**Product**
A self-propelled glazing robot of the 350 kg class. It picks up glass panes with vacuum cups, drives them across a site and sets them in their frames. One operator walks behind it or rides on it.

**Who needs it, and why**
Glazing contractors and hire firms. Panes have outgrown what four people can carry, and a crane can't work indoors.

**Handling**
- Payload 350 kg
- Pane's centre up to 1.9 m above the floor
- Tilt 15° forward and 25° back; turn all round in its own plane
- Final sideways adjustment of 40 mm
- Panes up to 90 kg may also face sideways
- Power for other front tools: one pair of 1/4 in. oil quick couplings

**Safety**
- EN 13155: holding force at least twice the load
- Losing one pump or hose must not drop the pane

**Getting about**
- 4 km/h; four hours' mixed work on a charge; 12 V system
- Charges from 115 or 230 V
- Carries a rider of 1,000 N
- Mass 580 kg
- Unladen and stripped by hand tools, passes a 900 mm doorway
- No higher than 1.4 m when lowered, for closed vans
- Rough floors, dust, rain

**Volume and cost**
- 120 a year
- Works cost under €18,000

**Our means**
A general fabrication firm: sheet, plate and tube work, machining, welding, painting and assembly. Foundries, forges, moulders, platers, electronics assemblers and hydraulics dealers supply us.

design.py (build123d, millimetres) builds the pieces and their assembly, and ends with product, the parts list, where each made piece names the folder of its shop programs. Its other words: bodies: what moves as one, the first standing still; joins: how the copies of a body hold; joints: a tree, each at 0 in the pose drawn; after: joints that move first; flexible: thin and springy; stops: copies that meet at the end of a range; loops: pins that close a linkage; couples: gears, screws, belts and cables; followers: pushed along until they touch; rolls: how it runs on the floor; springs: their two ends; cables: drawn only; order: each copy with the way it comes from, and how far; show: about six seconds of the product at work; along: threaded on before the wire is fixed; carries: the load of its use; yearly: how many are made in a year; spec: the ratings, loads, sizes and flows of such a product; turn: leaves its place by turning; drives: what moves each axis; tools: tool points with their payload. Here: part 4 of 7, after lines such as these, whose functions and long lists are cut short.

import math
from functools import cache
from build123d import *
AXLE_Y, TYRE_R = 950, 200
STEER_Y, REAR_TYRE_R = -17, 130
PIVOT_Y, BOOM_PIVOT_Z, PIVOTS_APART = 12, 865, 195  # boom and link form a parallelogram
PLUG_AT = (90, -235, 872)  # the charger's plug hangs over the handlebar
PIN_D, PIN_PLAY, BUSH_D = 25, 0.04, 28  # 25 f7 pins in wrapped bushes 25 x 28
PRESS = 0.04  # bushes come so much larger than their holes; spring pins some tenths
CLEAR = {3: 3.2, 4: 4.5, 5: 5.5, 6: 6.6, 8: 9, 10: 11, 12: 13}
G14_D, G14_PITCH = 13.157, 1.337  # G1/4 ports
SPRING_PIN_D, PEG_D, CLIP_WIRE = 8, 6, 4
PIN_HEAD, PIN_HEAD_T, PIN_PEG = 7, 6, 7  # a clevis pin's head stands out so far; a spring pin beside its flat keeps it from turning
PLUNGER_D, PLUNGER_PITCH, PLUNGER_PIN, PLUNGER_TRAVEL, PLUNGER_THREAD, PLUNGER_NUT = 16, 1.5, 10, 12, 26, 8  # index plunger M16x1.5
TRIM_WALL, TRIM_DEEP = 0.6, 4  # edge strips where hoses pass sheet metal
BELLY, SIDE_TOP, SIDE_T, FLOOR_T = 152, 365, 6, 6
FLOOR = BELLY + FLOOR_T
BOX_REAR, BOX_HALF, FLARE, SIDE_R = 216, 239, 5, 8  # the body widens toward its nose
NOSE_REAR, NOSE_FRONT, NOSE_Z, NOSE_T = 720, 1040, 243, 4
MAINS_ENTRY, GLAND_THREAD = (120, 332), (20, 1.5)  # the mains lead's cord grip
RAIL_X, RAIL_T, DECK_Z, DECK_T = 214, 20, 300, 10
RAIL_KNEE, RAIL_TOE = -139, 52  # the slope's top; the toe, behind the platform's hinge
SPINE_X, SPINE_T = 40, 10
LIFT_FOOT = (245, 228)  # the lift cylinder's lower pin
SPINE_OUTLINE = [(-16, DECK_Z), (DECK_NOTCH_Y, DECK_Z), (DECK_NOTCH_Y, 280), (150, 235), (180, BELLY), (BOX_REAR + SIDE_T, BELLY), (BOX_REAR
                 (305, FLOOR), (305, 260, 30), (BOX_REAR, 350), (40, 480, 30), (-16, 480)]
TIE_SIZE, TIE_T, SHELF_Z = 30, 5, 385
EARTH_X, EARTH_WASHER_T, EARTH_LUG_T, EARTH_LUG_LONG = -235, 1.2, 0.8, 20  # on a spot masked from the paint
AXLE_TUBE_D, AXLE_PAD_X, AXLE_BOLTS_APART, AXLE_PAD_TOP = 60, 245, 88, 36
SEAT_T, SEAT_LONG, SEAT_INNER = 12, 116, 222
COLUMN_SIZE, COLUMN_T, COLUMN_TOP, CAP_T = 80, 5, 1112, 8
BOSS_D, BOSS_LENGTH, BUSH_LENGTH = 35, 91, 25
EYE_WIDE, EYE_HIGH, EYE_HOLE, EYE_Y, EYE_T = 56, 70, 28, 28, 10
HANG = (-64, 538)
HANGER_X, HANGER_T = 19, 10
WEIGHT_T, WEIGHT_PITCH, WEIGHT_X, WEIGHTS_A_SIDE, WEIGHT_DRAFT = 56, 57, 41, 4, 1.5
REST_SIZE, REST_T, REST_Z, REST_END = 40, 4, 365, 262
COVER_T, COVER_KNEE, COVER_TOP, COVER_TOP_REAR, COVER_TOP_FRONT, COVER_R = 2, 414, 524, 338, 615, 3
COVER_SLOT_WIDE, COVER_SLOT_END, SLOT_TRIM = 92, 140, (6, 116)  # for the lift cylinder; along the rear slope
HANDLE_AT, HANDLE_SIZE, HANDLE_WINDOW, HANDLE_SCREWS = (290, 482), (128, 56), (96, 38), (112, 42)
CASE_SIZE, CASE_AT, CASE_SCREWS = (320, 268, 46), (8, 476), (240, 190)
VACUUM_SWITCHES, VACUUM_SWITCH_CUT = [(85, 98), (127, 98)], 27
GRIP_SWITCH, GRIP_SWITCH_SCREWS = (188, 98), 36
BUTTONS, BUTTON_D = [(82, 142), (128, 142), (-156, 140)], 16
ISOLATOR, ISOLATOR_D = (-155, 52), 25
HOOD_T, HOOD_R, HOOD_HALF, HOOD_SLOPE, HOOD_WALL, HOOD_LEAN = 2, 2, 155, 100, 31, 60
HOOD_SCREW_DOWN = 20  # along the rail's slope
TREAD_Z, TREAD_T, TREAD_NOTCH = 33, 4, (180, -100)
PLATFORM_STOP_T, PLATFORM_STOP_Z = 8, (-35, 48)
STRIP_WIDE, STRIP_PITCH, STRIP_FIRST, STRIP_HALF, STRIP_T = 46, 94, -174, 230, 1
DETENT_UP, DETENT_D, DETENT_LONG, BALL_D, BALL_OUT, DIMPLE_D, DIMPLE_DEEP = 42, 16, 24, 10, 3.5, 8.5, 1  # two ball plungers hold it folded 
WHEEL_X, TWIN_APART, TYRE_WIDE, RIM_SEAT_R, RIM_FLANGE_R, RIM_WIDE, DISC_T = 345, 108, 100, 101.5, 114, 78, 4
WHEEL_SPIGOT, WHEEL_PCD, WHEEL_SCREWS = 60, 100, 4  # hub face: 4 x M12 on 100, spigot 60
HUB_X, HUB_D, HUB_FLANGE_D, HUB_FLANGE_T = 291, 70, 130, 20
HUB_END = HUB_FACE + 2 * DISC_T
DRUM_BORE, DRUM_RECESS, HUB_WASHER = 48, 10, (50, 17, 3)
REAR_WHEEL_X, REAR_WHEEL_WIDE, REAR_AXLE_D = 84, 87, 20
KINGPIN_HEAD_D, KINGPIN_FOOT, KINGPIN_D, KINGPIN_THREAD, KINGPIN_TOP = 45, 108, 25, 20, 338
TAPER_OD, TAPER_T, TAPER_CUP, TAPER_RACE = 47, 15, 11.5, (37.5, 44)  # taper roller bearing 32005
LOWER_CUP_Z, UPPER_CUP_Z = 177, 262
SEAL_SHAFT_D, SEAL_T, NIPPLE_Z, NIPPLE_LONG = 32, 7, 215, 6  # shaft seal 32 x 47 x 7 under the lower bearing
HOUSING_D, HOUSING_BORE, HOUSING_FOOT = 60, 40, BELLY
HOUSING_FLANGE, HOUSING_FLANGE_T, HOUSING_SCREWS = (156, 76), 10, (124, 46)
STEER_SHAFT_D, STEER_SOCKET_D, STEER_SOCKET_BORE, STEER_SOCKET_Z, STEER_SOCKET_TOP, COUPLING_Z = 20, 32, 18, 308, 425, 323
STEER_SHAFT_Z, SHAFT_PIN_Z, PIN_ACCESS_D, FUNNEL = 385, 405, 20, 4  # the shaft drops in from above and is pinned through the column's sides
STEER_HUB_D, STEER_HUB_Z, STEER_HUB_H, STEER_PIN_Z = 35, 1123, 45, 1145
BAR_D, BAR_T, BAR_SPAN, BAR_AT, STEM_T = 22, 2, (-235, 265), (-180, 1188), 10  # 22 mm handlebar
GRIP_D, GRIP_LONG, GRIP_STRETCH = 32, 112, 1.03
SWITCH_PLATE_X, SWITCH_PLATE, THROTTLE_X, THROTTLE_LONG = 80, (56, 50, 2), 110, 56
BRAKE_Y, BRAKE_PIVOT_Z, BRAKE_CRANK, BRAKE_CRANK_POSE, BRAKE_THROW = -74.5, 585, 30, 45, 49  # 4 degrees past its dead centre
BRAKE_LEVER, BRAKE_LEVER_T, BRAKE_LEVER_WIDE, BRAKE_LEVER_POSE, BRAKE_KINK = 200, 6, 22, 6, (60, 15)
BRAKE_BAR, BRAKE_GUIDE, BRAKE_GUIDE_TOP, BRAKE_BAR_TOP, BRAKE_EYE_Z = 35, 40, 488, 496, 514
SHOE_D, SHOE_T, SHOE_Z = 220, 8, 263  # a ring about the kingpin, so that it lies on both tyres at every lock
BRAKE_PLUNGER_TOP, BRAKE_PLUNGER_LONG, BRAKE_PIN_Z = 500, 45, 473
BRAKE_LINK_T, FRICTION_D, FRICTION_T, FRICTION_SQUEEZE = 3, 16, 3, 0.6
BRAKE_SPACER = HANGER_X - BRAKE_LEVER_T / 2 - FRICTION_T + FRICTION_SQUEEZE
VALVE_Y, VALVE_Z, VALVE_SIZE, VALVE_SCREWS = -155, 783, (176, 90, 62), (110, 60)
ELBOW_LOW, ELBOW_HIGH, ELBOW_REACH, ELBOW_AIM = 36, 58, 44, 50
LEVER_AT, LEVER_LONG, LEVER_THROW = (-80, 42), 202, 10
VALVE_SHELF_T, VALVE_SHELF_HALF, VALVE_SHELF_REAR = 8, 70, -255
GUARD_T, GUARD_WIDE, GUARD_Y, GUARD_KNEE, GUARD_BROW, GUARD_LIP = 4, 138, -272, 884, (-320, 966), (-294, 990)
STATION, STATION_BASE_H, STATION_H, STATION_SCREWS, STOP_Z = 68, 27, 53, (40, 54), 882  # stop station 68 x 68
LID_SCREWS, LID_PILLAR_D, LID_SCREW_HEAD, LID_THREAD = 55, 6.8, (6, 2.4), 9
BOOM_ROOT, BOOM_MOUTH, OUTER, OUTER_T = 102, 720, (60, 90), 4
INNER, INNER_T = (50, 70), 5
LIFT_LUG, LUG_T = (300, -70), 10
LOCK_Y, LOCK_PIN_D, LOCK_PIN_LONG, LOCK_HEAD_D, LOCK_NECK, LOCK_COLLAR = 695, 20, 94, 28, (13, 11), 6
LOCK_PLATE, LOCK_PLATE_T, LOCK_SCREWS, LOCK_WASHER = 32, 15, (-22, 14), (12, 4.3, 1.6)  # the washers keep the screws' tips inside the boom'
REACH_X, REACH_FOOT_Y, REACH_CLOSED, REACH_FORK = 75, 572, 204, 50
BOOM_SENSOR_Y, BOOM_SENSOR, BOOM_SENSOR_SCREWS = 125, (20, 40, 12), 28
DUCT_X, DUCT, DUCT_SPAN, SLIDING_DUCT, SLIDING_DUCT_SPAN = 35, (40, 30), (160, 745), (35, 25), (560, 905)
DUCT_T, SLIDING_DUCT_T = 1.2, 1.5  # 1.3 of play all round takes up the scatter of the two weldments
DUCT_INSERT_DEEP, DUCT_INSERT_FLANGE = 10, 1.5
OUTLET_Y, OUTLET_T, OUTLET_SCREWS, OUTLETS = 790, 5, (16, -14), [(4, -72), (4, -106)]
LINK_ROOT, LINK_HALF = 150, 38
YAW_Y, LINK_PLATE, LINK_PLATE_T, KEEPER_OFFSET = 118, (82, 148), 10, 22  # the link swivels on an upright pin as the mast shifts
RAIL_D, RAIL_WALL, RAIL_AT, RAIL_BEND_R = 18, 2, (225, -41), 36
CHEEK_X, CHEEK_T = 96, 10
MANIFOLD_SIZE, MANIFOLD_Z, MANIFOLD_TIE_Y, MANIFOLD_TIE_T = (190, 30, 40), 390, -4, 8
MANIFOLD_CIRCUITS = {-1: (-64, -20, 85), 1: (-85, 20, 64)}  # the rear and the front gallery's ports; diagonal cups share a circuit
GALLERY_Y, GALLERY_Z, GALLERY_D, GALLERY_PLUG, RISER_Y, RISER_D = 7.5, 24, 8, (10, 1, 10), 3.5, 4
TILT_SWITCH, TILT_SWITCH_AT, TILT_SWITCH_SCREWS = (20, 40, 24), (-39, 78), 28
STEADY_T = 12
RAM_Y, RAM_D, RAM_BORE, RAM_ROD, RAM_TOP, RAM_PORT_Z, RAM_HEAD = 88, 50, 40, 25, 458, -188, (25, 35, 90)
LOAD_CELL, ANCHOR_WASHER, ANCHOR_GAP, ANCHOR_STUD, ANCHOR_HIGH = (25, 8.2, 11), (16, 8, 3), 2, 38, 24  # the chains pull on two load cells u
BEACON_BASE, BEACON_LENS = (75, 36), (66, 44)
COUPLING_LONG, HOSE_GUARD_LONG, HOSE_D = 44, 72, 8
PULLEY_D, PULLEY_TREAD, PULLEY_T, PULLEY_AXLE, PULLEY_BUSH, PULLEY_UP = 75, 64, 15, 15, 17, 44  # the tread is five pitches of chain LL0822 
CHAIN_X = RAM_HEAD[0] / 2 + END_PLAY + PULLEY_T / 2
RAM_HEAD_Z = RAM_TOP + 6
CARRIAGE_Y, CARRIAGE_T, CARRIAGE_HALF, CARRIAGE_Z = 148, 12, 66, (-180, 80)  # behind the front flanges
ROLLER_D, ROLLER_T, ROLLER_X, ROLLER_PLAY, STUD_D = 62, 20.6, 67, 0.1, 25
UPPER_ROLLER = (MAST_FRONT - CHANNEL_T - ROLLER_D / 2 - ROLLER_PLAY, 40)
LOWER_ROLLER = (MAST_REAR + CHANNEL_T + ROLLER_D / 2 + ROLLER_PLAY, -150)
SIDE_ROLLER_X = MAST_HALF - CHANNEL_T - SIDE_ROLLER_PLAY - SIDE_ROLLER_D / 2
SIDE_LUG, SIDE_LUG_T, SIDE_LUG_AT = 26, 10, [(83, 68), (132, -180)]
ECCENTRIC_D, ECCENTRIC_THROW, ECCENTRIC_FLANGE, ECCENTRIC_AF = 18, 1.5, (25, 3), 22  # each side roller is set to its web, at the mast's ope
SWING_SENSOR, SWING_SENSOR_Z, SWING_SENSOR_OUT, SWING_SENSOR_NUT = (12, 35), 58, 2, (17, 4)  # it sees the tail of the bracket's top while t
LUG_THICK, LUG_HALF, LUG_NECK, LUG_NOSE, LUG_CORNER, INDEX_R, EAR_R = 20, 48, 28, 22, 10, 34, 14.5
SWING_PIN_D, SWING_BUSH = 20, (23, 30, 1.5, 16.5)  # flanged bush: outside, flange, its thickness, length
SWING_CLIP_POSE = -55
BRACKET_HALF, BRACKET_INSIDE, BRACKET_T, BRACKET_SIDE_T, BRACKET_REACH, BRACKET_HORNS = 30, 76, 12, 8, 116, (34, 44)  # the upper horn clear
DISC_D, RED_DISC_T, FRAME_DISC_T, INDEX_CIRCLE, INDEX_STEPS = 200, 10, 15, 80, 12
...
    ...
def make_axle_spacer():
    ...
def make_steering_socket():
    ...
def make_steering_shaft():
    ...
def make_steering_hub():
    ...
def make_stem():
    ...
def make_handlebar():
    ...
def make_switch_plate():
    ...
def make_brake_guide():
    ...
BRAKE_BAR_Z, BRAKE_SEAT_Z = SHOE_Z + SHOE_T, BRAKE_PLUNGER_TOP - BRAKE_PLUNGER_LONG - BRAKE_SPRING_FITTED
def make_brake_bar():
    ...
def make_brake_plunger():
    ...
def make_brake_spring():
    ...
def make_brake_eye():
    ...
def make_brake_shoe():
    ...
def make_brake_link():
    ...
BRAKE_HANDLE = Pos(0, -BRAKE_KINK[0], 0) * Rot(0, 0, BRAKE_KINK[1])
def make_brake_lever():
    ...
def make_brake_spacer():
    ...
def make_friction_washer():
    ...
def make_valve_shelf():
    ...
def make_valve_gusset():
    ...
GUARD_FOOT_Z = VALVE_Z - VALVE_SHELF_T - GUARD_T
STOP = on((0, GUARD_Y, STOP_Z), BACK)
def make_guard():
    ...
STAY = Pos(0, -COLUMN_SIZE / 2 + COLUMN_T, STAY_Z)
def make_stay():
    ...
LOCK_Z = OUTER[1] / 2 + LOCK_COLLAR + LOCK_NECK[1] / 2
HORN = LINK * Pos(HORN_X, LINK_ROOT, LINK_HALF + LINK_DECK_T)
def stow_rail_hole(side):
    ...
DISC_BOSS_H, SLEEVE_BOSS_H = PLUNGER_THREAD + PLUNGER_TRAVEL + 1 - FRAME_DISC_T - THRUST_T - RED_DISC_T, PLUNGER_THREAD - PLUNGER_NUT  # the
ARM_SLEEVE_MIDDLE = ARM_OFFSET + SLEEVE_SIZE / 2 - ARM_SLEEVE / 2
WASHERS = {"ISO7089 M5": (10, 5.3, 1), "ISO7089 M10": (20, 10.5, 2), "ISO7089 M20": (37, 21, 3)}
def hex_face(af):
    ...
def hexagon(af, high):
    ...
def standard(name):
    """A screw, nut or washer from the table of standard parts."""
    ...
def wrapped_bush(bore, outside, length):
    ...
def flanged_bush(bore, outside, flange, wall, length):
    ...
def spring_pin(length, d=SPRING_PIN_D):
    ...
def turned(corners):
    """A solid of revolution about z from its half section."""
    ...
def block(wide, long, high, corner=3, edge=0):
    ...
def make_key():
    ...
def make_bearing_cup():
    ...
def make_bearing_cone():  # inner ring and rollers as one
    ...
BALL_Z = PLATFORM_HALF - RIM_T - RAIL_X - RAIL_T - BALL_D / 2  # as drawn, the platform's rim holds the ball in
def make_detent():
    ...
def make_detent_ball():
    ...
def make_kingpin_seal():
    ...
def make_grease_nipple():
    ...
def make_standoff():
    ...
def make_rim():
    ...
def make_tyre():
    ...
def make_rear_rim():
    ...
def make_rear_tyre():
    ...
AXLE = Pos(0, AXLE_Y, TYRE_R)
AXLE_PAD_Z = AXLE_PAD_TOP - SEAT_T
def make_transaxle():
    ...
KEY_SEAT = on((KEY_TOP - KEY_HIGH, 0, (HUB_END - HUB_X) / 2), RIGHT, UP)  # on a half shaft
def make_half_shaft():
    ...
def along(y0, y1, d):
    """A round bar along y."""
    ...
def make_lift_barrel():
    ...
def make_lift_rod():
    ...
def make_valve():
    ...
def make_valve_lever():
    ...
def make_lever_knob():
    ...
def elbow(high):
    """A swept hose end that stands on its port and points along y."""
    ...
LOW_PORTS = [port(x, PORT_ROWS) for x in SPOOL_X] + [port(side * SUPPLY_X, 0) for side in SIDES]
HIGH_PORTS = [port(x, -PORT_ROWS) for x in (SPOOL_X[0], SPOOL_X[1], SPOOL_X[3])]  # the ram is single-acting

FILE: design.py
def duct_trim(size, wall, gap=5):
    """A nylon grommet strip round a duct's mouth; the duct lies above z = 0, and the strip's ends leave a gap at one corner."""
    section = box_section(*size, wall)
    with BuildPart() as trim:
        extrude(Plane.XY.offset(-1.5) * offset(section, TRIM_WALL, mode=Mode.PRIVATE), amount=TRIM_DEEP + 1.5)
        extrude(section, amount=TRIM_DEEP, mode=Mode.SUBTRACT)
        with Locations((-size[0] / 2, size[1] / 2, 0)):
            Box(2 * gap, 6 * wall, 4 * TRIM_DEEP, mode=Mode.SUBTRACT)
    return trim.part


def make_duct_insert():
    """An open nylon insert in the sliding duct's tail. Its flange is flush with the tube, so it takes none of the play; the tube lies above z = 0."""
    wide, high = (side - 2 * SLIDING_DUCT_T for side in SLIDING_DUCT)
    with BuildPart() as insert:
        extrude(box_section(*SLIDING_DUCT, SLIDING_DUCT_T + TRIM_WALL, 1.5 * SLIDING_DUCT_T), amount=-DUCT_INSERT_FLANGE)
        extrude(box_section(wide + PRESS, high + PRESS, TRIM_WALL + PRESS / 2, (SLIDING_DUCT_T + PRESS) / 2), amount=DUCT_INSERT_DEEP)
        fillet(insert.faces().sort_by(Axis.Z)[0].outer_wire().edges(), TRIM_WALL)
    return insert.part


def make_slot_trim():
    long = SLOT_TRIM[1] - SLOT_TRIM[0]
    with BuildPart() as trim:  # the sheet lies on its +x side
        with Locations((-1.5, 0, 0)):
            Box(TRIM_DEEP + 1.5, long, COVER_T + 2 * TRIM_WALL, align=(Align.MIN, Align.CENTER, Align.CENTER))
        Box(TRIM_DEEP, long, COVER_T, align=(Align.MIN, Align.CENTER, Align.CENTER), mode=Mode.SUBTRACT)
    return trim.part


def thin_nut(af, bore, high):
    with BuildPart() as nut:
        add(hexagon(af, high))
        Hole(bore / 2)
    return nut.part


# ================================================================ bought: vacuum
def make_cup_plate():
    back, front = CUP_PLATE_Z
    stud, long = CUP_STUD[0] / 2, CUP_STUD[1]
    with BuildPart() as plate:  # the origin is the end of its stem
        add(turned([(0, -long), (stud, -long, 2), (stud, 0), (20, 0), (20, back), (CUP_PLATE_D / 2 - 3, back, 1), (CUP_PLATE_D / 2 - 3, back + 4), (CUP_PLATE_D / 2, back + 4), (CUP_PLATE_D / 2, front), (0, front)]))
        with Locations(on((0, 0, -CLIP_HOLE_IN), AHEAD)):
            Hole((CLIP_WIRE + 0.5) / 2, STEM_D)
        with Locations((CUP_PORT, 0, back)):
            Hole(G14_D / 2, 11)
            Hole(3)
    return plate.part


def make_cup_seal():
    (back, front), r = CUP_PLATE_Z, CUP_PLATE_D / 2
    return turned([(r, back + 4), (r - 3, back + 4), (r - 3, back + 2), (r + 9, back + 2, 5), (r + 13, front + 2, 6), (CUP_D / 2, CUP_DEEP - 3), (CUP_D / 2, CUP_DEEP), (CUP_D / 2 - 4, CUP_DEEP), (r - 4, front + 8), (r - 22, front + 8), (r - 22, front), (r, front)])


def make_coupling():
    with BuildPart() as coupling:
        Cylinder(G14_D / 2, 8, align=HANGING)
        add(hexagon(17, 12))
        Cylinder(7, COUPLING_LONG, align=ON_BASE)
        with Locations((0, 0, 20)):
            Cylinder(9, 16, align=ON_BASE)
        Hole(3)
    return coupling.part


def make_earth_washer():
    return ring(10, 5.3, EARTH_WASHER_T, 0)  # its teeth are left off


def make_earth_lug():
    with BuildPart() as lug:
        Cylinder(5, EARTH_LUG_T, align=ON_BASE)
        Box(4, EARTH_LUG_LONG / 2, EARTH_LUG_T, align=(Align.CENTER, Align.MAX, Align.MIN))
        with Locations(on((0, -EARTH_LUG_LONG / 2 + 1, 2.5), BACK)):
            Cylinder(2.5, EARTH_LUG_LONG / 2 + 1, align=ON_BASE)
        Hole(5.3 / 2)
    return lug.part


def make_gallery_plug():
    d, _, long = GALLERY_PLUG
    with BuildPart() as plug:  # its taper thread is drawn straight
        Cylinder(d / 2, long - 2, align=HANGING)
        extrude(hex_face(d / 2), amount=-4, mode=Mode.SUBTRACT)
    return plug.part


def make_hose_guard():
    ribs = [(9 - k / 12 - 1.5 * (k % 2), COUPLING_LONG + k * HOSE_GUARD_LONG / 24) for k in range(25)]
    return turned([(HOSE_D / 2, COUPLING_LONG), *ribs, (HOSE_D / 2, COUPLING_LONG + HOSE_GUARD_LONG)])


def floor_unit(shape, screws, d, deep):
    """A unit with tapped holes in its underside."""
    with BuildPart() as unit:
        add(shape)
        with Locations(*screws):
            Hole(d / 2, deep)
    return unit.part


def make_vacuum_pump():
    wide, long, high = PUMP_SIZE
    with BuildPart() as pump:
        add(block(wide, long, 14))
        with Locations((0, 0, 12 + wide / 2)):
            add(along(-long / 2, long / 2, wide - 2))
        with Locations((0, long / 4, 14)):
            add(block(wide, long / 2, high - 14, 10, 4))
    return floor_unit(pump.part, in_line(FLOOR_SCREWS[0], AHEAD), 6, 12)


def make_vacuum_tank():
    r, high = TANK_SIZE[0] / 2, TANK_SIZE[1]
    shell = turned([(0, 0), (r, 0, 4), (r, high, 20), (9, high), (9, high + 14), (3, high + 14), (3, high - 2), (r - 2, high - 2, 18), (r - 2, 15), (0, 15)])
    return floor_unit(shell, in_line(FLOOR_SCREWS[1], AHEAD), 6, 12)


def make_release_valve():
    wide, long, high = RELEASE_SIZE
    with BuildPart() as valve:
        add(block(*RELEASE_SIZE, 1))
        with Locations((wide / 2 + 21.5, 0, 0)):
            add(block(43, long - 2, high, 1))
        with Locations((wide / 2 + 28, long / 2 + 11, 1)):  # the coil's plug
            add(block(28, 28, high - 2, 1))
        with Locations(*RELEASE_SCREWS):
            Hole(4.3 / 2)
    return valve.part


def make_vacuum_switch():
    with BuildPart() as switch:
        add(block(VACUUM_SWITCH_CUT + 9, VACUUM_SWITCH_CUT + 9, 8, 2, 1))
        Box(VACUUM_SWITCH_CUT, VACUUM_SWITCH_CUT, 30, align=HANGING)
        barbs = outline(both_ways([(VACUUM_SWITCH_CUT / 2 + 0.6, -COVER_T - 0.1), (VACUUM_SWITCH_CUT / 2, -COVER_T - 6)]))
        extrude(Plane.XZ * barbs, amount=5, both=True)
        with Locations((0, 4, 8)):
            Box(26, 16, 2, mode=Mode.SUBTRACT)
        with Locations(*[(x, -11, 8) for x in (-9, 0, 9)]):
            Cylinder(2.5, 2)
    return switch.part


def make_vacuum_display():
    return block(26, 16, 1, 0.5)


# ================================================================ bought: supply and controls
def make_battery():
    with BuildPart() as battery:
        add(block(*BATTERY_SIZE, 5, 3))
        for side, d in zip(SIDES, POST_DS):
            with Locations((BATTERY_POSTS[0], side * BATTERY_POSTS[1], BATTERY_SIZE[2])):
                Cylinder(d / 2, POST_H, align=ON_BASE)
    return battery.part


def make_power_pack():
    wide, long, high = PACK_BLOCK
    with BuildPart() as pack:  # motor behind, valve block, tank in front
        add(block(*PACK_BLOCK))
        with Locations((0, 0, high / 2)):
            add(along(-long / 2 - PACK_MOTOR[1], -long / 2, PACK_MOTOR[0]))
        with Locations((0, (long + PACK_TANK[1]) / 2, 2)):
            add(block(*PACK_TANK, 14, 10))
        with Locations((FILLER_AT[0], FILLER_AT[1] - PACK_Y, 2)):
            Cylinder(FILLER_D / 2, FILLER_TOP - FLOOR - FILLER_CAP[1], align=ON_BASE)
        with Locations((FILLER_AT[0], FILLER_AT[1] - PACK_Y, FILLER_TOP - FLOOR)):
            Cylinder(FILLER_CAP[0] / 2, FILLER_CAP[1], align=HANGING)
        with Locations((0, (long + PACK_TANK[1]) / 2, 6)):
            add(block(*(size - 8 for size in PACK_TANK), 10, 6), mode=Mode.SUBTRACT)
    return floor_unit(pack.part, in_line(PACK_SCREWS), 10, 18)


CONTROLLER_SIZE, CHARGER_SIZE, CONTACTOR_SIZE, FUSE_SIZE, CHARGE_FUSE_SIZE = (124, 84, 42), (130, 164, 55), (56, 50, 62), (52, 40, 28), (52, 24, 20)
LIMITER_SIZE, SOUNDER_SIZE, ALARM_BATTERY_SIZE = (112, 36, 36), (44, 40, 34), (28, 56, 24)


def shelf_unit(size, unit):
    return floor_unit(block(*size, 4, 3), in_line(unit[1]), 4, 11)


def make_tilt_switch():
    return floor_unit(block(*TILT_SWITCH, 3, 2), in_line(TILT_SWITCH_SCREWS, AHEAD), 4, 11)


def make_boom_sensor():
    with BuildPart() as sensor:
        add(block(*BOOM_SENSOR, 3, 1))
        with Locations(*in_line(BOOM_SENSOR_SCREWS, AHEAD)):
            Hole(CLEAR[4] / 2)
    return sensor.part


def make_swing_sensor():
    d, long = SWING_SENSOR
    with BuildPart() as sensor:  # the origin is its face
        Cylinder(d / 2, long, align=ON_BASE)
        chamfer(sensor.edges().filter_by(GeomType.CIRCLE), 0.6)
    return sensor.part


def make_station_base():
    with BuildPart() as base:
        add(block(STATION, STATION, STATION_BASE_H, 5))
        with Locations((0, 0, STATION_WALL)):
            add(block(STATION - 2 * STATION_WALL, STATION - 2 * STATION_WALL, STATION_BASE_H, 3.75), mode=Mode.SUBTRACT)
        with GridLocations(*STATION_SCREWS, 2, 2):
            Hole(CLEAR[4] / 2)
        with Locations(*[(*at, STATION_BASE_H) for at in LID_SCREW_SPOTS]):
            Cylinder(LID_PILLAR_D / 2, STATION_BASE_H, align=HANGING)
            Hole(3 / 2, LID_THREAD)
        with Locations(STATION_ENTRY):
            Hole(20 / 2, 2 * STATION_WALL)
    return base.part


STATION_WALL, MUSHROOM_D, MUSHROOM_TOP, MUSHROOM_TRAVEL, COLLAR_TOP = 2.5, 40, 92, 5, 64
GLAND_HIGH = 22
STATION_ENTRY = on((0, STATION / 2, STATION_BASE_H / 2), AHEAD)


def make_station_lid():
    with BuildPart() as lid:
        with Locations((0, 0, STATION_BASE_H)):
            add(block(STATION, STATION, STATION_H - STATION_BASE_H, 5, 2))
            add(block(STATION - 2 * STATION_WALL, STATION - 2 * STATION_WALL, STATION_H - STATION_BASE_H - STATION_WALL, 3.75), mode=Mode.SUBTRACT)
        with Locations((0, 0, STATION_H)):
            with Locations(*LID_SCREW_SPOTS):
                Cylinder(LID_PILLAR_D / 2, STATION_H - STATION_BASE_H, align=HANGING)
                CounterBoreHole(CLEAR[3] / 2, LID_SCREW_HEAD[0] / 2, LID_SCREW_HEAD[1])
            add(turned([(0, -9), (14.75, -9), (14.75, COLLAR_TOP - STATION_H, 1.2), (9.15, COLLAR_TOP - STATION_H), (9.15, 0), (0, 0)]))
    return lid.part


def make_mushroom():
    r, foot = MUSHROOM_D / 2, STATION_H + MUSHROOM_TRAVEL
    return turned([(0, foot), (9, foot), (9, MUSHROOM_TOP - 17), (r, MUSHROOM_TOP - 17, 1.5), (r, MUSHROOM_TOP, 9), (0, MUSHROOM_TOP)])


def make_gland():
    with BuildPart() as gland:
        add(hexagon(25, 15))
        add(turned([(0, -8), (10, -8), (10, 1), (12, 1), (12, GLAND_HIGH, 4), (0, GLAND_HIGH)]))
        Hole(HOSE_D / 2)
    return gland.part


def make_push_button():  # bezel and button as one
    return turned([(0, -33), (BUTTON_D / 2 - 1, -33), (BUTTON_D / 2 - 1, -15), (BUTTON_D / 2, -15), (BUTTON_D / 2, 0), (9, 0), (9, 2, 0.8), (6, 2), (6, 5, 0.5), (0, 5)])


def make_grip_switch_plate():
    with BuildPart() as plate:
        add(block(48, 48, 5, 3, 1))
        Hole(4)
        with GridLocations(GRIP_SWITCH_SCREWS, GRIP_SWITCH_SCREWS, 2, 2):
            Hole(4.2 / 2)
    return plate.part


def make_grip_switch_knob():
    with BuildPart() as knob:
        add(turned([(0, -COVER_T), (3.9, -COVER_T), (3.9, 5), (14.5, 5), (14.5, 9), (0, 9)]))
        with BuildSketch(Plane.XY.offset(9)):
            SlotOverall(34, 8, rotation=160)
        extrude(amount=16, taper=3)
    return knob.part


def make_grip_switch_body():
    return floor_unit(block(43, 43, 39, 4, 2), grid(GRIP_SWITCH_SCREWS, GRIP_SWITCH_SCREWS), 4, 12)


ISOLATOR_BODY, BAYONET, BAYONET_Z, KEY_POSE = (50, 46), (3, 18), 4, 30


def make_isolator():
    r, deep = ISOLATOR_BODY[0] / 2, ISOLATOR_BODY[1]
    with BuildPart() as isolator:  # the origin is its shoulder behind the panel
        add(turned([(0, -deep), (r, -deep, 3), (r, 0), (ISOLATOR_D / 2, 0), (ISOLATOR_D / 2, 16), (6, 16), (6, 0), (0, 0)]))
        with Locations(Pos(0, 0, BAYONET_Z - BAYONET[0] / 2 - 0.1) * Rot(0, 0, KEY_POSE)):  # the key's cross pin turns in this groove
            Cylinder(BAYONET[1] / 2 + 0.5, BAYONET[0] + 0.2, align=ON_BASE, mode=Mode.SUBTRACT)
            Box(BAYONET[0] + 0.6, BAYONET[1] + 0.6, deep, align=ON_BASE, mode=Mode.SUBTRACT)
        with Locations(*[(x, 0, -deep) for x in (-14, 14)]):
            Cylinder(5, 18, align=HANGING)
    return isolator.part


def make_isolator_key():
    with BuildPart() as key:  # drawn fixed in its on position
        Cylinder(6, 34, align=ON_BASE)
        with Locations(Pos(0, 0, BAYONET_Z) * Rot(0, 0, KEY_POSE)):
            Cylinder(BAYONET[0] / 2, BAYONET[1], rotation=(0, 90, 0))
        with Locations(Pos(0, 0, 28) * Rot(0, 0, KEY_POSE) * Pos(12, 0, 0)):
            add(block(48, 8, 22, 3, 2))
    return key.part


def make_beacon_base():
    wide, high = BEACON_BASE
    with BuildPart() as base:
        add(block(wide, wide, high, 14, 3))
        Cylinder(8 / 2, 12, align=HANGING)
    return base.part


def make_beacon_lens():
    r, foot, top = BEACON_LENS[0] / 2, BEACON_BASE[1], BEACON_BASE[1] + BEACON_LENS[1]
    return turned([(r - 2, foot), (r, foot), (r - 2, top, 10), (0, top), (0, top - 2), (r - 4, top - 2, 8)])


def make_grip():
    r, bore = GRIP_D / 2, BAR_D / 2 / GRIP_STRETCH
    return turned([(bore, 0), (r + 6, 0, 1), (r + 6, 5, 1), (r - 1, 7, 2), (r + 1, GRIP_LONG / 2, 200), (r - 1, GRIP_LONG - 10, 3), (r + 2, GRIP_LONG - 7, 2), (r + 2, GRIP_LONG, 3), (0, GRIP_LONG), (0, GRIP_LONG - 4), (bore, GRIP_LONG - 4)])


THROTTLE_SCREW = on((0, -BAR_D / 2 - 12, THROTTLE_LONG / 2), BACK)


def make_throttle():
    with BuildPart() as housing:
        add(block(56, 52, THROTTLE_LONG, 18, 8))
        Hole(BAR_D / 2)
        with Locations((-28, 0, THROTTLE_LONG / 2)):  # the rocker for forward and back
            Box(8, 14, 22)
        with Locations(THROTTLE_SCREW):
            Hole(5 / 2, 13)
            Cylinder(5 / 2, 4, align=ON_BASE, mode=Mode.SUBTRACT)
    return housing.part


def make_twist_grip():
    r, long, bore = GRIP_D / 2, BAR_SPAN[1] - THROTTLE_X - THROTTLE_LONG + 4, BAR_D / 2 + 0.15
    return turned([(bore, 0), (r + 6, 0, 1), (r + 6, 9, 2), (r, 14, 3), (r + 1, long, 4), (0, long), (0, long - 3.8), (bore, long - 3.8)])


BRAKE_GRIP = 112


def make_brake_grip():
    with BuildPart() as grip:  # the origin is its mouth
        add(turned([(0, 0), (14, 0, 2), (16, BRAKE_GRIP, 8), (0, BRAKE_GRIP)]))
        Box(BRAKE_LEVER_T / GRIP_STRETCH, BRAKE_LEVER_WIDE / GRIP_STRETCH, BRAKE_GRIP - 6, align=ON_BASE, mode=Mode.SUBTRACT)
    return grip.part

def make_handle():
    with BuildPart() as handle:
        add(block(*HANDLE_SIZE, 3, 6, 1.5))
        with Locations((0, 0, -20)):
            add(block(*HANDLE_WINDOW, 20, 6))
        with Locations((0, -3, -18)):
            add(block(HANDLE_WINDOW[0] - 4, HANDLE_WINDOW[1] - 10, 22, 4), mode=Mode.SUBTRACT)
        with GridLocations(*HANDLE_SCREWS, 2, 2):
            Hole(CLEAR[4] / 2)
    return handle.part


CASE_SEAM, CASE_WALL = 20, 2.5


def make_case_base():
    wide, long, _ = CASE_SIZE
    with BuildPart() as case:
        add(block(wide, long, CASE_SEAM, 18))
        with Locations((0, 0, CASE_WALL)):
            add(block(wide - 2 * CASE_WALL, long - 2 * CASE_WALL, CASE_SEAM, 18 - CASE_WALL), mode=Mode.SUBTRACT)
        with Locations(*[(wide / 2 + 3, y, 6) for y in (-80, 80)]):  # catches
            add(block(8, 34, CASE_SEAM - 6, 2))
        with Locations((-wide / 2 - 2, 0, CASE_SEAM - 4)):  # hinge
            add(along(30 - long / 2, long / 2 - 30, 8))
        with GridLocations(*CASE_SCREWS, 2, 2):
            Cylinder(7, 14, align=ON_BASE)
            Hole(5 / 2, 12)
    return case.part


def make_case_lid():
    wide, long, high = CASE_SIZE
    with BuildPart() as lid:
        add(block(wide, long, high - CASE_SEAM, 18, 12))
        add(block(wide - 2 * CASE_WALL, long - 2 * CASE_WALL, high - CASE_SEAM - CASE_WALL, 18 - CASE_WALL, 12 - CASE_WALL), mode=Mode.SUBTRACT)
    return lid.part


def make_mains_plug():
    with BuildPart() as plug:  # hangs from its lead
        add(turned([(0, 0), (6, 0), (9, -22), (18, -30, 5), (18.5, -68, 2), (0, -68)]))
        with Locations(*[(x, 0, -68) for x in (-9.5, 9.5)]):
            Cylinder(2.4, 19, align=HANGING)
    return plug.part


def make_shelf_pad():
    return turned([(0, -PAD_H), (0.42 * PAD_D, -PAD_H), (PAD_D / 2, 0), (0, 0)])


PAD_H = SHELF_Z - FLOOR - BATTERY_SIZE[2] + PAD_SQUEEZE


# ================================================================ where things stand
def lifted(places, z):
    return [place * Pos(0, 0, z) for place in places]


def within(frame, places):
    return [frame * place for place in places]


def facing(points, z, way):
    return [on((x, y, z), way) for x, y in points]


def hand_and_hand(y, z, thick):
    """A flat piece drawn for the right side, and its copy turned over on the left."""
    return [Pos(0, y, z + thick) * Rot(0, 180, 0), Pos(0, y, z)]


def across_pair(y, thick):
    return [on((0, y - thick, 0), AHEAD, LEFT), across(y)]


REAR_WALLS = across_pair(BOX_REAR + SIDE_T, SIDE_T)
MAINS_GLAND = REAR_WALLS[1] * Pos(*MAINS_ENTRY, SIDE_T)
HUBS = ends(HUB_X, AXLE_Y, TYRE_R)
WHEELS = [hub * Pos(0, 0, WHEEL_X - HUB_X + k * TWIN_APART) for hub in HUBS for k in range(2)]
WHEEL_SCREW_PLACES = [wheel * place for wheel in lifted(WHEELS[1::2], DISC_T / 2) for place in PolarLocations(WHEEL_PCD / 2, WHEEL_SCREWS, 45)]
REAR_WHEELS = within(STEER, ends(REAR_WHEEL_X, 0, REAR_TYRE_R))
REAR_AXLE_ENDS = within(STEER, ends(PIN_LENGTHS["axle"] / 2, 0, REAR_TYRE_R))
BEARINGS = [on((0, STEER_Y, LOWER_CUP_Z), DOWN), on((0, STEER_Y, UPPER_CUP_Z), UP)]
HOUSING_FLANGE_Z = DECK_Z - DECK_T - HOUSING_FLANGE_T
HANDLEBAR = STEER * Pos(0, *BAR_AT)
SWITCH_PANEL = HANDLEBAR * Pos(SWITCH_PLATE_X, 0, 8) * across(BAR_D / 2 + SWITCH_PLATE[2])
COVER_SIDES = [FLANKS[0] * fore_aft(0), FLANKS[1] * fore_aft(-COVER_T)]
HANDLES = [flank * on((0, *HANDLE_AT), (side, 0, 0), (0, side, 0)) for side, flank in zip(SIDES, FLANKS)]
HANDLE_SCREW_PLACES = [handle * Pos(*at) for handle in HANDLES for at in grid(*HANDLE_SCREWS)]
BUTTON_PLACES = [DASH * Pos(*at) for at in BUTTONS] + [SWITCH_PANEL * Pos(0, 18 - SWITCH_PLATE[1], SWITCH_PLATE[2])]
FLIP = Rot(180, 0, 0)
BRAKE_PINS = [(BRAKE_Y, BRAKE_EYE_Z), CRANK_PIN]
BRAKE_LINK_X = BRAKE_LEVER_T / 2 + 0.2
BRAKE_LINK_FRAME = aim(*(Vector(0, *at) for at in BRAKE_PINS)) * Pos(0, BRAKE_LINK / 2, 0)
LEVERS = [VALVE * Pos(x, *LEVER_AT) for x in SPOOL_X]
STATIONS = [STOP, HORN]
PIN_ENDS = [*ends(HANG_BAR_END, *HANG), *[end for z in PIVOT_ZS for end in ends(PIN_LENGTHS["column"] / 2, PIVOT_Y, z)], *within(MAST, ends(PIN_LENGTHS["mast"] / 2, 0, PIVOTS_APART))]
KEEPER = LINK * on((0, YAW_Y - KEEPER_OFFSET, -LINK_HALF), DOWN)
WASHER_T = 1.5
BATTERIES = [Pos(side * BATTERY_AT[0], BATTERY_AT[1], FLOOR) * Rot(0, 0, 90 - 90 * side) for side in SIDES]  # their posts stand outward, beside the shelf
DETENTS = within(PLATFORM, ends(RAIL_X + RAIL_T, 0, DETENT_UP))
FOOT_PIN = on((FOOT_GRIP / 2, *LIFT_FOOT), LEFT, UP)
LINK_BALL = MAST * on((0, 0, PIVOTS_APART), RIGHT)
WEIGHTS = [on((side * (WEIGHT_X + (k + 0.5) * WEIGHT_PITCH), *HANG), RIGHT) for side in SIDES for k in range(WEIGHTS_A_SIDE)]
LUG_PIN = BOOM * on((LUG_GRIP / 2, *LIFT_LUG), LEFT, UP)
REACH_EYES = [BOOM * Pos(REACH_X, REACH_FOOT_Y + out, 0) for out in (0, REACH_CLOSED)]
REACH_LUG_ZS = [Pos(0, 0, z) for z in (-REACH_GRIP / 2, REACH_FORK / 2)]
REACH_PINS = [eye * on((0, 0, REACH_GRIP / 2), DOWN, way) for eye, way in zip(REACH_EYES, (RIGHT, LEFT))]
LUG_CLIPS = [frame * Pos(0, 0, grip + CLIP_WIRE / 2 + 0.5) * Rot(0, 0, turn) for frame, grip, turn in zip((LUG_PIN, FOOT_PIN, *REACH_PINS), (LUG_GRIP, FOOT_GRIP, REACH_GRIP, REACH_GRIP), (180, 180, 180, 0))]
RAIL_CLIP = LINK * Pos(0, *RAIL_AT) * stow_rail_hole(1)
LOCK_PLATE_SCREWS = [BOOM * on((-OUTER[0] / 2 - LOCK_PLATE_T, LOCK_Y, z), LEFT) for z in LOCK_SCREWS]
OUTLET_PLACES = [BOOM * on((-INNER[0] / 2 - OUTLET_T, OUTLET_Y + y, z), LEFT) for y, z in OUTLETS]
FLANGES = within(MAST, [on((side * (CHEEK_X + CHEEK_T), 0, 0), (side, 0, 0), (0, side, 0)) for side in SIDES])
RAM = MAST * Pos(0, RAM_Y, 0)
PULLEY_Z = RAM_HEAD_Z + PULLEY_UP
PULLEYS = within(RAM, ends(CHAIN_X - PULLEY_T / 2, 0, PULLEY_Z))
PULLEY_ENDS = within(RAM, ends(PIN_LENGTHS["pulley"] / 2, 0, PULLEY_Z))
BEACON = RAM * Pos(0, 0, RAM_HEAD_Z + RAM_HEAD[2])
ROLLERS = [MAST * end for at in (UPPER_ROLLER, LOWER_ROLLER) for end in ends(ROLLER_X, *at)]
SIDE_LUGS = [MAST * on((side * SIDE_ROLLER_X, y, z), way, (side, 0, 0)) for (y, z), way in zip(SIDE_LUG_AT, (AHEAD, BACK)) for side in SIDES]
ECCENTRICS = [MAST * on((side * SIDE_ROLLER_X, y, z), way, throw) for (y, z), way, throw in zip(SIDE_LUG_AT, (AHEAD, BACK), (UP, DOWN)) for side in SIDES]  # drawn at the middle of their range
SIDE_ROLLERS = [eccentric * Pos(ECCENTRIC_THROW, 0) for eccentric in ECCENTRICS]
LOAD_CELLS = [MAST * on(at, DOWN) for at in ANCHORS[:2]]
ANCHOR_PLACES = [MAST * Pos(x, y, z + STEADY_T + gap) for (x, y, z), gap in zip(ANCHORS, (ANCHOR_GAP, ANCHOR_GAP, 0, 0))]
SWING_SENSOR_AT = MAST * on((0, CARRIAGE_Y + CARRIAGE_T + SWING_SENSOR_OUT, SWING_SENSOR_Z), BACK)
MANIFOLD = MAST * Pos(0, MANIFOLD_TIE_Y - MANIFOLD_SIZE[1] / 2, MANIFOLD_Z)
MANIFOLD_PORTS = sorted(x for ports in MANIFOLD_CIRCUITS.values() for x in ports)
COUPLINGS = [MANIFOLD * on((x, 0, 0), DOWN) for x in MANIFOLD_PORTS] + [cup * on((CUP_PORT, 0, CUP_PLATE_Z[0]), DOWN) for cup in CUPS]
LUG_FACE = BRACKET_INSIDE - SWING_BUSH[2] - 0.3
SWING_PIN = BRACKET * Pos(0, 0, -SWING_GRIP / 2) * Rot(0, 0, SWING_CLIP_POSE)
SPINDLE = BRACKET * across(DISC_Y + FRAME_DISC_T)
SHORT_BOSSES = [BRACKET * on((0, DISC_Y + FRAME_DISC_T, INDEX_CIRCLE), AHEAD), BRACKET * Pos(0, -INDEX_R, BRACKET_INSIDE + BRACKET_T)]
ARM_PLUNGER_WAYS = (DOWN, UP)  # the right arm is the left one turned over; both plungers hang underneath
LONG_BOSSES = [arm * on((0, 0, way[2] * SLEEVE_SIZE / 2), way) for arm, way in zip(ARMS, ARM_PLUNGER_WAYS)] + [holder * across(-SLEEVE_SIZE / 2) for holder in HOLDERS]
LINERS = [arm * Pos(ARM_SLEEVE_MIDDLE + side * (ARM_SLEEVE - LINER) / 2, 0, 0) * Rot(90 * k, 0, 0) * on((0, 0, SLEEVE_SIZE / 2 - ARM_WALL), DOWN) for arm in ARMS for side in SIDES for k in range(4)]
UPRIGHTS = [arm * Pos(ARM_OFFSET, UPRIGHT_Y, 0) for arm in ARMS]
PLUNGERS = [BOOM * on((-OUTER[0] / 2 - LOCK_PLATE_T, LOCK_Y, LOCK_Z), LEFT), SHORT_BOSSES[0] * Pos(0, 0, DISC_BOSS_H), *lifted(LONG_BOSSES, PLUNGER_THREAD + 0.5),
            SHORT_BOSSES[1] * Pos(0, 0, PLUNGER_THREAD - BRACKET_T)]
PLUG = Pos(PLUG_AT)
LOCK_PIN = BOOM * Pos(0, LOCK_Y, OUTER[1] / 2)
EARTH = Pos(EARTH_X, SHELF_FRONT_SCREW, SHELF_Z)
CUP_CLIPS = [place * Pos(0, 0, -CLIP_HOLE_IN) * Rot(0, 0, turn) for places, turn in ((CUPS, 90), (SOCKETS, -90)) for place in places]
PEGS = [*[frame * on((0, d / 2 + PIN_PEG, -PIN_HEAD_T), DOWN) for frame, d in ((LUG_PIN, PIN_D), (SWING_PIN, SWING_PIN_D), (FOOT_PIN, PIN_D))],
        *[on((x, STEER_Y, HOUSING_FLANGE_Z), DOWN) for x, _ in HOUSING_PEG_SPOTS], *[SPINDLE * Pos(x, 0, FRAME_DISC_T + DUST_RING_T) for x, _ in in_line(2 * DUST_PEG_X)],
        *[frame * on((0, PIN_D / 2 + PIN_PEG, -PIN_HEAD_T), DOWN) for frame in REACH_PINS]]

if __name__ == "__main__":
    assembly = Compound(children=[
        # chassis
        Pos(0, 0, BELLY) * make_floor(),  # Floor-1
        Pos() * make_left_side(),  # Left side-1
        Pos() * make_right_side(),  # Right side-1
        Pos() * make_nose(),  # Nose-1
        REAR_WALLS[0] * make_left_wall(),  # Left wall-1
        REAR_WALLS[1] * make_right_wall(),  # Right wall-1
        *copies(make_rail(), pair(RAIL_X, RAIL_T)),  # Rail
        Pos(0, 0, DECK_Z - DECK_T) * make_deck(),  # Deck-1
        *copies(make_spine(), pair(SPINE_X, SPINE_T)),  # Spine
        Pos(0, NOSE_REAR - COVER_T, SHELF_Z) * FLIP * make_front_tie(),  # Front tie-1
        *copies(make_axle_seat(), hand_and_hand(AXLE_Y, TYRE_R + AXLE_PAD_TOP, SEAT_T)),  # Axle seat
        *copies(make_battery_frame(), BATTERIES),  # Battery frame
        *copies(make_battery_liner(), BATTERIES),  # Battery liner
        Pos(0, 0, DECK_Z) * make_column(),  # Column-1
        *copies(make_column_boss(), [on((0, PIVOT_Y, z), RIGHT) for z in PIVOT_ZS]),  # Column boss
        Pos(0, 0, COLUMN_TOP) * make_column_cap(),  # Column cap-1
        on((0, EYE_Y + EYE_T / 2, COLUMN_TOP + CAP_T), BACK) * make_lifting_eye(),  # Lifting eye-1
        *copies(make_hanger(), pair(HANGER_X, HANGER_T)),  # Hanger
        *copies(make_hang_bar(), ends(HANG_BAR_END, *HANG)),  # Hang bar
        *copies(make_rest_bar(), ends(REST_END, SPINE_OUTLINE[0][0] + REST_SIZE / 2, REST_Z)),  # Rest bar
        Pos(0, BRAKE_Y, DECK_Z) * make_brake_guide(),  # Brake guide-1
        Pos(0, 0, VALVE_Z - VALVE_SHELF_T) * make_valve_shelf(),  # Valve shelf-1
        Pos(0, -COLUMN_SIZE / 2, VALVE_Z - VALVE_SHELF_T) * fore_aft(-3) * make_valve_gusset(),  # Valve gusset-1
        *copies(wrapped_bush(PIN_D, BUSH_D, BUSH_LENGTH), [end for z in PIVOT_ZS for end in ends(BOSS_LENGTH / 2 - BUSH_LENGTH, PIVOT_Y, z)]),  # Column bush
        *copies(flanged_bush(SWING_PIN_D, *SWING_BUSH), [Pos(0, STEER_Y, COLUMN_TOP + CAP_T), BRACKET * Pos(0, 0, LUG_FACE), BRACKET * on((0, 0, -LUG_FACE), DOWN)]),  # Flanged bush
        *copies(make_steering_stop(), LOCK_STOPS),  # Steering stop
        *copies(make_weight(), WEIGHTS),  # Weight
        *copies(ring(40, 10.5, WASHER_T, 0), [*PIN_ENDS, KEEPER]),  # Pin washer
        *copies(standard("Pin screw washer"), lifted(PIN_ENDS, WASHER_T)),  # Pin screw washer
        *copies(standard("Pin screw"), lifted(PIN_ENDS, WASHER_T + WASHERS["ISO7089 M10"][2])),  # Pin screw
        # front axle
        AXLE * make_transaxle(),  # Transaxle-1
        *copies(make_half_shaft(), HUBS),  # Half shaft
        *copies(make_key(), [hub * KEY_SEAT for hub in HUBS]),  # Key
        *copies(standard("Axle screw"), facing(grid(2 * AXLE_PAD_X, AXLE_BOLTS_APART), AXLE_PAD_Z, DOWN), AXLE),  # Axle screw
        *copies(make_hub(), HUBS),  # Hub
        *copies(ring(*HUB_WASHER, 0), lifted(HUBS, HUB_END - HUB_X)),  # Hub washer
        *copies(standard("Hub screw"), lifted(HUBS, HUB_END - HUB_X + HUB_WASHER[2])),  # Hub screw
        *copies(make_rim(), WHEELS),  # Rim
        *copies(make_tyre(), WHEELS),  # Tyre
        *copies(make_twin_drum(), lifted(WHEELS[::2], DISC_T / 2)),  # Twin drum
        *copies(standard("Wheel screw"), WHEEL_SCREW_PLACES),  # Wheel screw
        # steering
        Pos(0, STEER_Y, HOUSING_FOOT) * make_steering_housing(),  # Steering housing-1
        Pos(0, STEER_Y, HOUSING_FLANGE_Z) * make_housing_flange(),  # Housing flange-1
        *copies(standard("Housing screw"), facing(grid(*HOUSING_SCREWS, (0, STEER_Y)), HOUSING_FLANGE_Z, DOWN)),  # Housing screw
        *copies(make_bearing_cup(), BEARINGS),  # Bearing cup
        *copies(make_bearing_cone(), BEARINGS),  # Bearing cone
        Pos(0, STEER_Y, HOUSING_FOOT + 1) * make_kingpin_seal(),  # Kingpin seal-1
        on((0, STEER_Y + HOUSING_D / 2, NIPPLE_Z), AHEAD) * make_grease_nipple(),  # Grease nipple-1
        STEER * Pos(0, 0, KINGPIN_FOOT) * make_kingpin(),  # Kingpin-1
        STEER * Pos(0, 0, UPPER_CUP_Z + TAPER_T) * standard("Kingpin washer"),  # Kingpin washer-1
        STEER * Pos(0, 0, KINGPIN_NUT_Z) * standard("Kingpin nut"),  # Kingpin nut-1
        STEER * Pos(0, 0, STEER_SOCKET_Z) * make_steering_socket(),  # Steering socket-1
        STEER * Pos(0, 0, STEER_SHAFT_Z) * make_steering_shaft(),  # Steering shaft-1
        *copies(spring_pin(STEER_SOCKET_D), [on((STEER_SOCKET_D / 2, 0, z), RIGHT) for z in (COUPLING_Z, STEER_PIN_Z, SHAFT_PIN_Z)], STEER),  # Steering pin
        STEER * on((0, 0, REAR_TYRE_R), RIGHT) * make_rear_axle(),  # Rear axle-1
        *copies(make_axle_spacer(), ends(KINGPIN_HEAD_D / 2, 0, REAR_TYRE_R), STEER),  # Axle spacer
        *copies(make_rear_rim(), REAR_WHEELS),  # Rear rim
        *copies(make_rear_tyre(), REAR_WHEELS),  # Rear tyre
        *copies(ring(30, 8.4, WASHER_T, 0), REAR_AXLE_ENDS),  # Rear axle washer
        *copies(standard("Rear axle screw"), lifted(REAR_AXLE_ENDS, WASHER_T)),  # Rear axle screw
        STEER * Pos(0, 0, STEER_HUB_Z) * make_steering_hub(),  # Steering hub-1
        STEER * fore_aft(-STEM_T / 2) * make_stem(),  # Stem-1
        HANDLEBAR * fore_aft(BAR_SPAN[0]) * make_handlebar(),  # Handlebar-1
        SWITCH_PANEL * make_switch_plate(),  # Switch plate-1
        HANDLEBAR * on((BAR_SPAN[0] + GRIP_LONG - 4, 0, 0), LEFT) * make_grip(),  # Grip-1
        HANDLEBAR * fore_aft(THROTTLE_X) * make_throttle(),  # Throttle-1
        HANDLEBAR * fore_aft(THROTTLE_X) * THROTTLE_SCREW * standard("Throttle screw"),  # Throttle screw-1
        HANDLEBAR * fore_aft(THROTTLE_X + THROTTLE_LONG) * make_twist_grip(),  # Twist grip-1
        # handbrake
        Pos(0, BRAKE_Y, BRAKE_BAR_Z) * make_brake_bar(),  # Brake bar-1
        Pos(0, BRAKE_Y, BRAKE_SEAT_Z) * make_brake_spring(),  # Brake spring-1
        Pos(0, BRAKE_Y, BRAKE_PLUNGER_TOP) * make_brake_plunger(),  # Brake plunger-1
        on((BRAKE_BAR / 2, BRAKE_Y, BRAKE_PIN_Z), RIGHT) * spring_pin(BRAKE_BAR, PEG_D),  # Brake pin-1
        Pos(0, BRAKE_Y, BRAKE_PLUNGER_TOP) * fore_aft(-BRAKE_LEVER_T / 2) * make_brake_eye(),  # Brake eye-1
        Pos(0, STEER_Y, SHOE_Z) * make_brake_shoe(),  # Brake shoe-1
        BRAKE * make_brake_lever(),  # Brake lever-1
        BRAKE * BRAKE_HANDLE * on((0, BRAKE_KINK[0] + BRAKE_GRIP - 6 - BRAKE_LEVER, 0), BACK) * make_brake_grip(),  # Brake grip-1
        *copies(make_brake_link(), pair(BRAKE_LINK_X, BRAKE_LINK_T), BRAKE_LINK_FRAME),  # Brake link
        *copies(standard("Brake link screw"), [on((-BRAKE_LINK_X - BRAKE_LINK_T, *at), LEFT) for at in BRAKE_PINS]),  # Brake link screw
        *copies(standard("Brake link nut"), [on((BRAKE_LINK_X + BRAKE_LINK_T, *at), RIGHT) for at in BRAKE_PINS]),  # Brake link nut
        *copies(make_brake_spacer(), ends(HANGER_X - BRAKE_SPACER), BRAKE),  # Brake spacer
        *copies(make_friction_washer(), ends((BRAKE_LEVER_T - FRICTION_SQUEEZE) / 2), BRAKE),  # Friction washer
        BRAKE * on((-HANGER_X - HANGER_T, 0, 0), LEFT) * standard("Brake pivot screw"),  # Brake pivot screw-1
        BRAKE * fore_aft(HANGER_X + HANGER_T) * standard("Brake pivot nut"),  # Brake pivot nut-1
        Pos(BRAKE_STOP) * fore_aft(30) * spring_pin(60),  # Brake stop-1
        # hood and platform
        HOOD * make_hood(),  # Hood-1
        *copies(standard("Hood screw"), facing([(x, -HOOD_SCREW_DOWN) for x, _ in in_line(2 * RAIL_X + RAIL_T)], HOOD_T, UP), RAIL_SLOPE),  # Hood screw
        PLATFORM * make_platform_rim(),  # Platform rim-1

        PLATFORM * Pos(0, 0, TREAD_Z - TREAD_T) * make_platform_tread(),  # Platform tread-1
        *copies(make_platform_stop(), across_pair(-RAIL_TOE, PLATFORM_STOP_T), PLATFORM),  # Platform stop
        *copies(make_grip_strip(), [Pos(0, STRIP_FIRST - k * STRIP_PITCH, TREAD_Z) for k in range(2)], PLATFORM),  # Grip strip
        PLATFORM * Pos(0, STRIP_FIRST - 2 * STRIP_PITCH, TREAD_Z) * make_rear_grip_strip(),  # Rear grip strip-1
        *copies(make_platform_pivot(), ends(PLATFORM_PIVOT_X), PLATFORM),  # Platform pivot
        *copies(standard("Platform screw"), ends(PLATFORM_PIVOT_X), PLATFORM),  # Platform screw
        *copies(make_detent(), DETENTS),  # Detent
        *copies(make_detent_ball(), lifted(DETENTS, BALL_Z)),  # Detent ball
        # valve and stop station
        VALVE * make_valve(),  # Valve-1
        *copies(make_valve_lever(), LEVERS),  # Valve lever
        *copies(make_lever_knob(), LEVERS),  # Lever knob
        *copies(elbow(ELBOW_LOW), LOW_PORTS, VALVE),  # Low elbow
        *copies(elbow(ELBOW_HIGH), HIGH_PORTS, VALVE),  # High elbow
        *copies(standard("Valve screw"), [on((x, y, GUARD_FOOT_Z + (y > VALVE_Y) * GUARD_T), DOWN) for x, y in grid(*VALVE_SCREWS, (0, VALVE_Y))]),  # Valve screw
        Pos() * make_guard(),  # Guard-1
        STAY * make_stay(),  # Stay-1
        STOP * make_station_base(),  # Stop base-1
        STOP * make_station_lid(),  # Stop lid-1
        STOP * make_mushroom(),  # Stop button-1
        HORN * make_station_base(),  # Horn base-1
        HORN * make_station_lid(),  # Horn lid-1
        HORN * make_mushroom(),  # Horn button-1
        *copies(make_gland(), [STOP * STATION_ENTRY, HORN * STATION_ENTRY, MAINS_GLAND]),  # Gland
        *copies(standard("Station screw"), [station * Pos(*at, STATION_WALL) for station, spots in zip(STATIONS, (STATION_SCREW_SPOTS, HORN_SCREW_SPOTS)) for at in spots]),  # Station screw
        *copies(standard("Lid screw"), [station * Pos(*at, STATION_H - LID_SCREW_HEAD[1]) for station in STATIONS for at in LID_SCREW_SPOTS]),  # Lid screw
        # under the cover
        *copies(make_battery(), BATTERIES),  # Battery
        Pos(0, PACK_Y, FLOOR) * make_power_pack(),  # Power pack-1
        *copies(standard("Pack screw"), facing(PACK_SCREW_SPOTS, BELLY, DOWN)),  # Pack screw
        *copies(make_vacuum_pump(), [Pos(side * PUMP_AT[0], PUMP_AT[1], FLOOR) for side in SIDES]),  # Vacuum pump
        *copies(make_vacuum_tank(), [Pos(side * TANK_AT[0], TANK_AT[1], FLOOR) for side in SIDES]),  # Vacuum tank
        *copies(make_shelf_post(), [Pos(side * POST_AT[0], POST_AT[1], FLOOR) for side in SIDES]),  # Shelf post
        *copies(standard("Floor screw"), facing(FLOOR_SCREW_SPOTS, BELLY, DOWN)),  # Floor screw
        Pos(0, 0, SHELF_Z) * make_shelf(),  # Shelf-1
        *copies(standard("Shelf screw"), facing(SHELF_SCREWS, 0, UP), SHELF),  # Shelf screw
        *copies(make_shelf_pad(), facing(PADS, SHELF_Z, UP)),  # Shelf pad
        SHELF * Pos(*CONTROLLER[0]) * shelf_unit(CONTROLLER_SIZE, CONTROLLER),  # Controller-1
        SHELF * Pos(*CHARGER[0]) * shelf_unit(CHARGER_SIZE, CHARGER),  # Charger-1
        SHELF * Pos(*CONTACTOR[0]) * shelf_unit(CONTACTOR_SIZE, CONTACTOR),  # Contactor-1
        SHELF * Pos(*FUSE[0]) * shelf_unit(FUSE_SIZE, FUSE),  # Main fuse-1
        SHELF * Pos(*CHARGE_FUSE[0]) * shelf_unit(CHARGE_FUSE_SIZE, CHARGE_FUSE),  # Charge fuse-1
        SHELF * Pos(*LINE_CONTACTOR[0]) * shelf_unit(CONTACTOR_SIZE, LINE_CONTACTOR),  # Line contactor-1
        SHELF * Pos(*CONTROL_FUSE[0]) * shelf_unit(CHARGE_FUSE_SIZE, CONTROL_FUSE),  # Control fuse-1
        SHELF * Pos(*LIMITER[0]) * shelf_unit(LIMITER_SIZE, LIMITER),  # Load limiter-1
        SHELF * Pos(*SOUNDER[0]) * shelf_unit(SOUNDER_SIZE, SOUNDER),  # Sounder-1
        SHELF * Pos(*ALARM_BATTERY[0]) * shelf_unit(ALARM_BATTERY_SIZE, ALARM_BATTERY),  # Alarm battery-1
        EARTH * make_earth_washer(),  # Earth washer-1
        EARTH * Pos(0, 0, EARTH_WASHER_T) * make_earth_lug(),  # Earth lug-1
        EARTH * Pos(0, 0, EARTH_WASHER_T + EARTH_LUG_T) * standard("Earth screw"),  # Earth screw-1
        *copies(standard("Unit screw"), facing(UNIT_SCREWS, SHELF_Z, DOWN)),  # Unit screw
        *copies(make_release_valve(), facing(RELEASE_VALVES, 0, UP), SHELF),  # Release valve
        *copies(standard("Release valve screw"), facing(RELEASE_SCREW_SPOTS, RELEASE_SIZE[2], UP), SHELF),  # Release valve screw
        *copies(standard("Release valve nut"), facing(RELEASE_SCREW_SPOTS, SHELF_Z, DOWN)),  # Release valve nut
        *copies(make_standoff(), facing(BOARD_SCREW_SPOTS, 0, UP), SHELF),  # Standoff
        SHELF * Pos(*BOARD_AT, BOARD_LIFT) * make_relay_board(),  # Relay board-1
        *copies(standard("Board screw"), facing(BOARD_SCREW_SPOTS, -SHELF_T, DOWN) + facing(BOARD_SCREW_SPOTS, BOARD_LIFT + BOARD_SIZE[2], UP), SHELF),  # Board screw
        PLUG * make_mains_plug(),  # Mains plug-1
        # cover
        Pos() * make_dash(),  # Dash-1
        Pos() * make_cover(),  # Cover-1
        *copies(make_cover_side(), COVER_SIDES),  # Cover side
        *copies(standard("Cover screw"), COVER_SCREWS + DASH_SCREWS),  # Cover screw
        *copies(make_slot_trim(), [Pos(side * COVER_SLOT_WIDE / 2, sum(SLOT_TRIM) / 2, -COVER_T / 2) * Rot(0, 0, 90 - 90 * side) for side in SIDES], DASH),  # Slot trim
        *copies(make_handle(), HANDLES),  # Handle
        *copies(standard("Handle screw"), lifted(HANDLE_SCREW_PLACES, 3)),  # Handle screw
        *copies(standard("Handle nut"), [place * FLIP for place in lifted(HANDLE_SCREW_PLACES, -COVER_T)]),  # Handle nut
        Pos(*CASE_AT, COVER_TOP) * make_case_base(),  # Case-1
        Pos(*CASE_AT, COVER_TOP + CASE_SEAM) * make_case_lid(),  # Case lid-1
        *copies(standard("Case screw"), facing(grid(*CASE_SCREWS, CASE_AT), COVER_TOP - COVER_T, DOWN)),  # Case screw
        *copies(make_vacuum_switch(), facing(VACUUM_SWITCHES, 0, UP), DASH),  # Vacuum switch
        *copies(make_vacuum_display(), facing([(x, y + 4) for x, y in VACUUM_SWITCHES], 7, UP), DASH),  # Vacuum display
        DASH * Pos(*GRIP_SWITCH) * make_grip_switch_plate(),  # Grip switch plate-1
        DASH * Pos(*GRIP_SWITCH) * make_grip_switch_knob(),  # Grip switch knob-1
        DASH * Pos(*GRIP_SWITCH, -COVER_T) * FLIP * make_grip_switch_body(),  # Grip switch-1
        *copies(standard("Grip switch screw"), facing(grid(GRIP_SWITCH_SCREWS, GRIP_SWITCH_SCREWS, GRIP_SWITCH), 5, UP), DASH),  # Grip switch screw
        *copies(make_push_button(), BUTTON_PLACES),  # Push button
        *copies(thin_nut(18, BUTTON_D, 3), lifted(BUTTON_PLACES, -COVER_T - 3)),  # Button nut
        DASH * Pos(*ISOLATOR, -COVER_T) * make_isolator(),  # Isolator-1
        DASH * Pos(*ISOLATOR) * thin_nut(32, ISOLATOR_D, 6),  # Isolator nut-1
        DASH * Pos(*ISOLATOR, -COVER_T) * make_isolator_key(),  # Isolator key-1
        # boom
        LIFT * make_lift_barrel(),  # Lift barrel-1
        LIFT * Pos(0, LIFT_LENGTH, 0) * make_lift_rod(),  # Lift rod-1
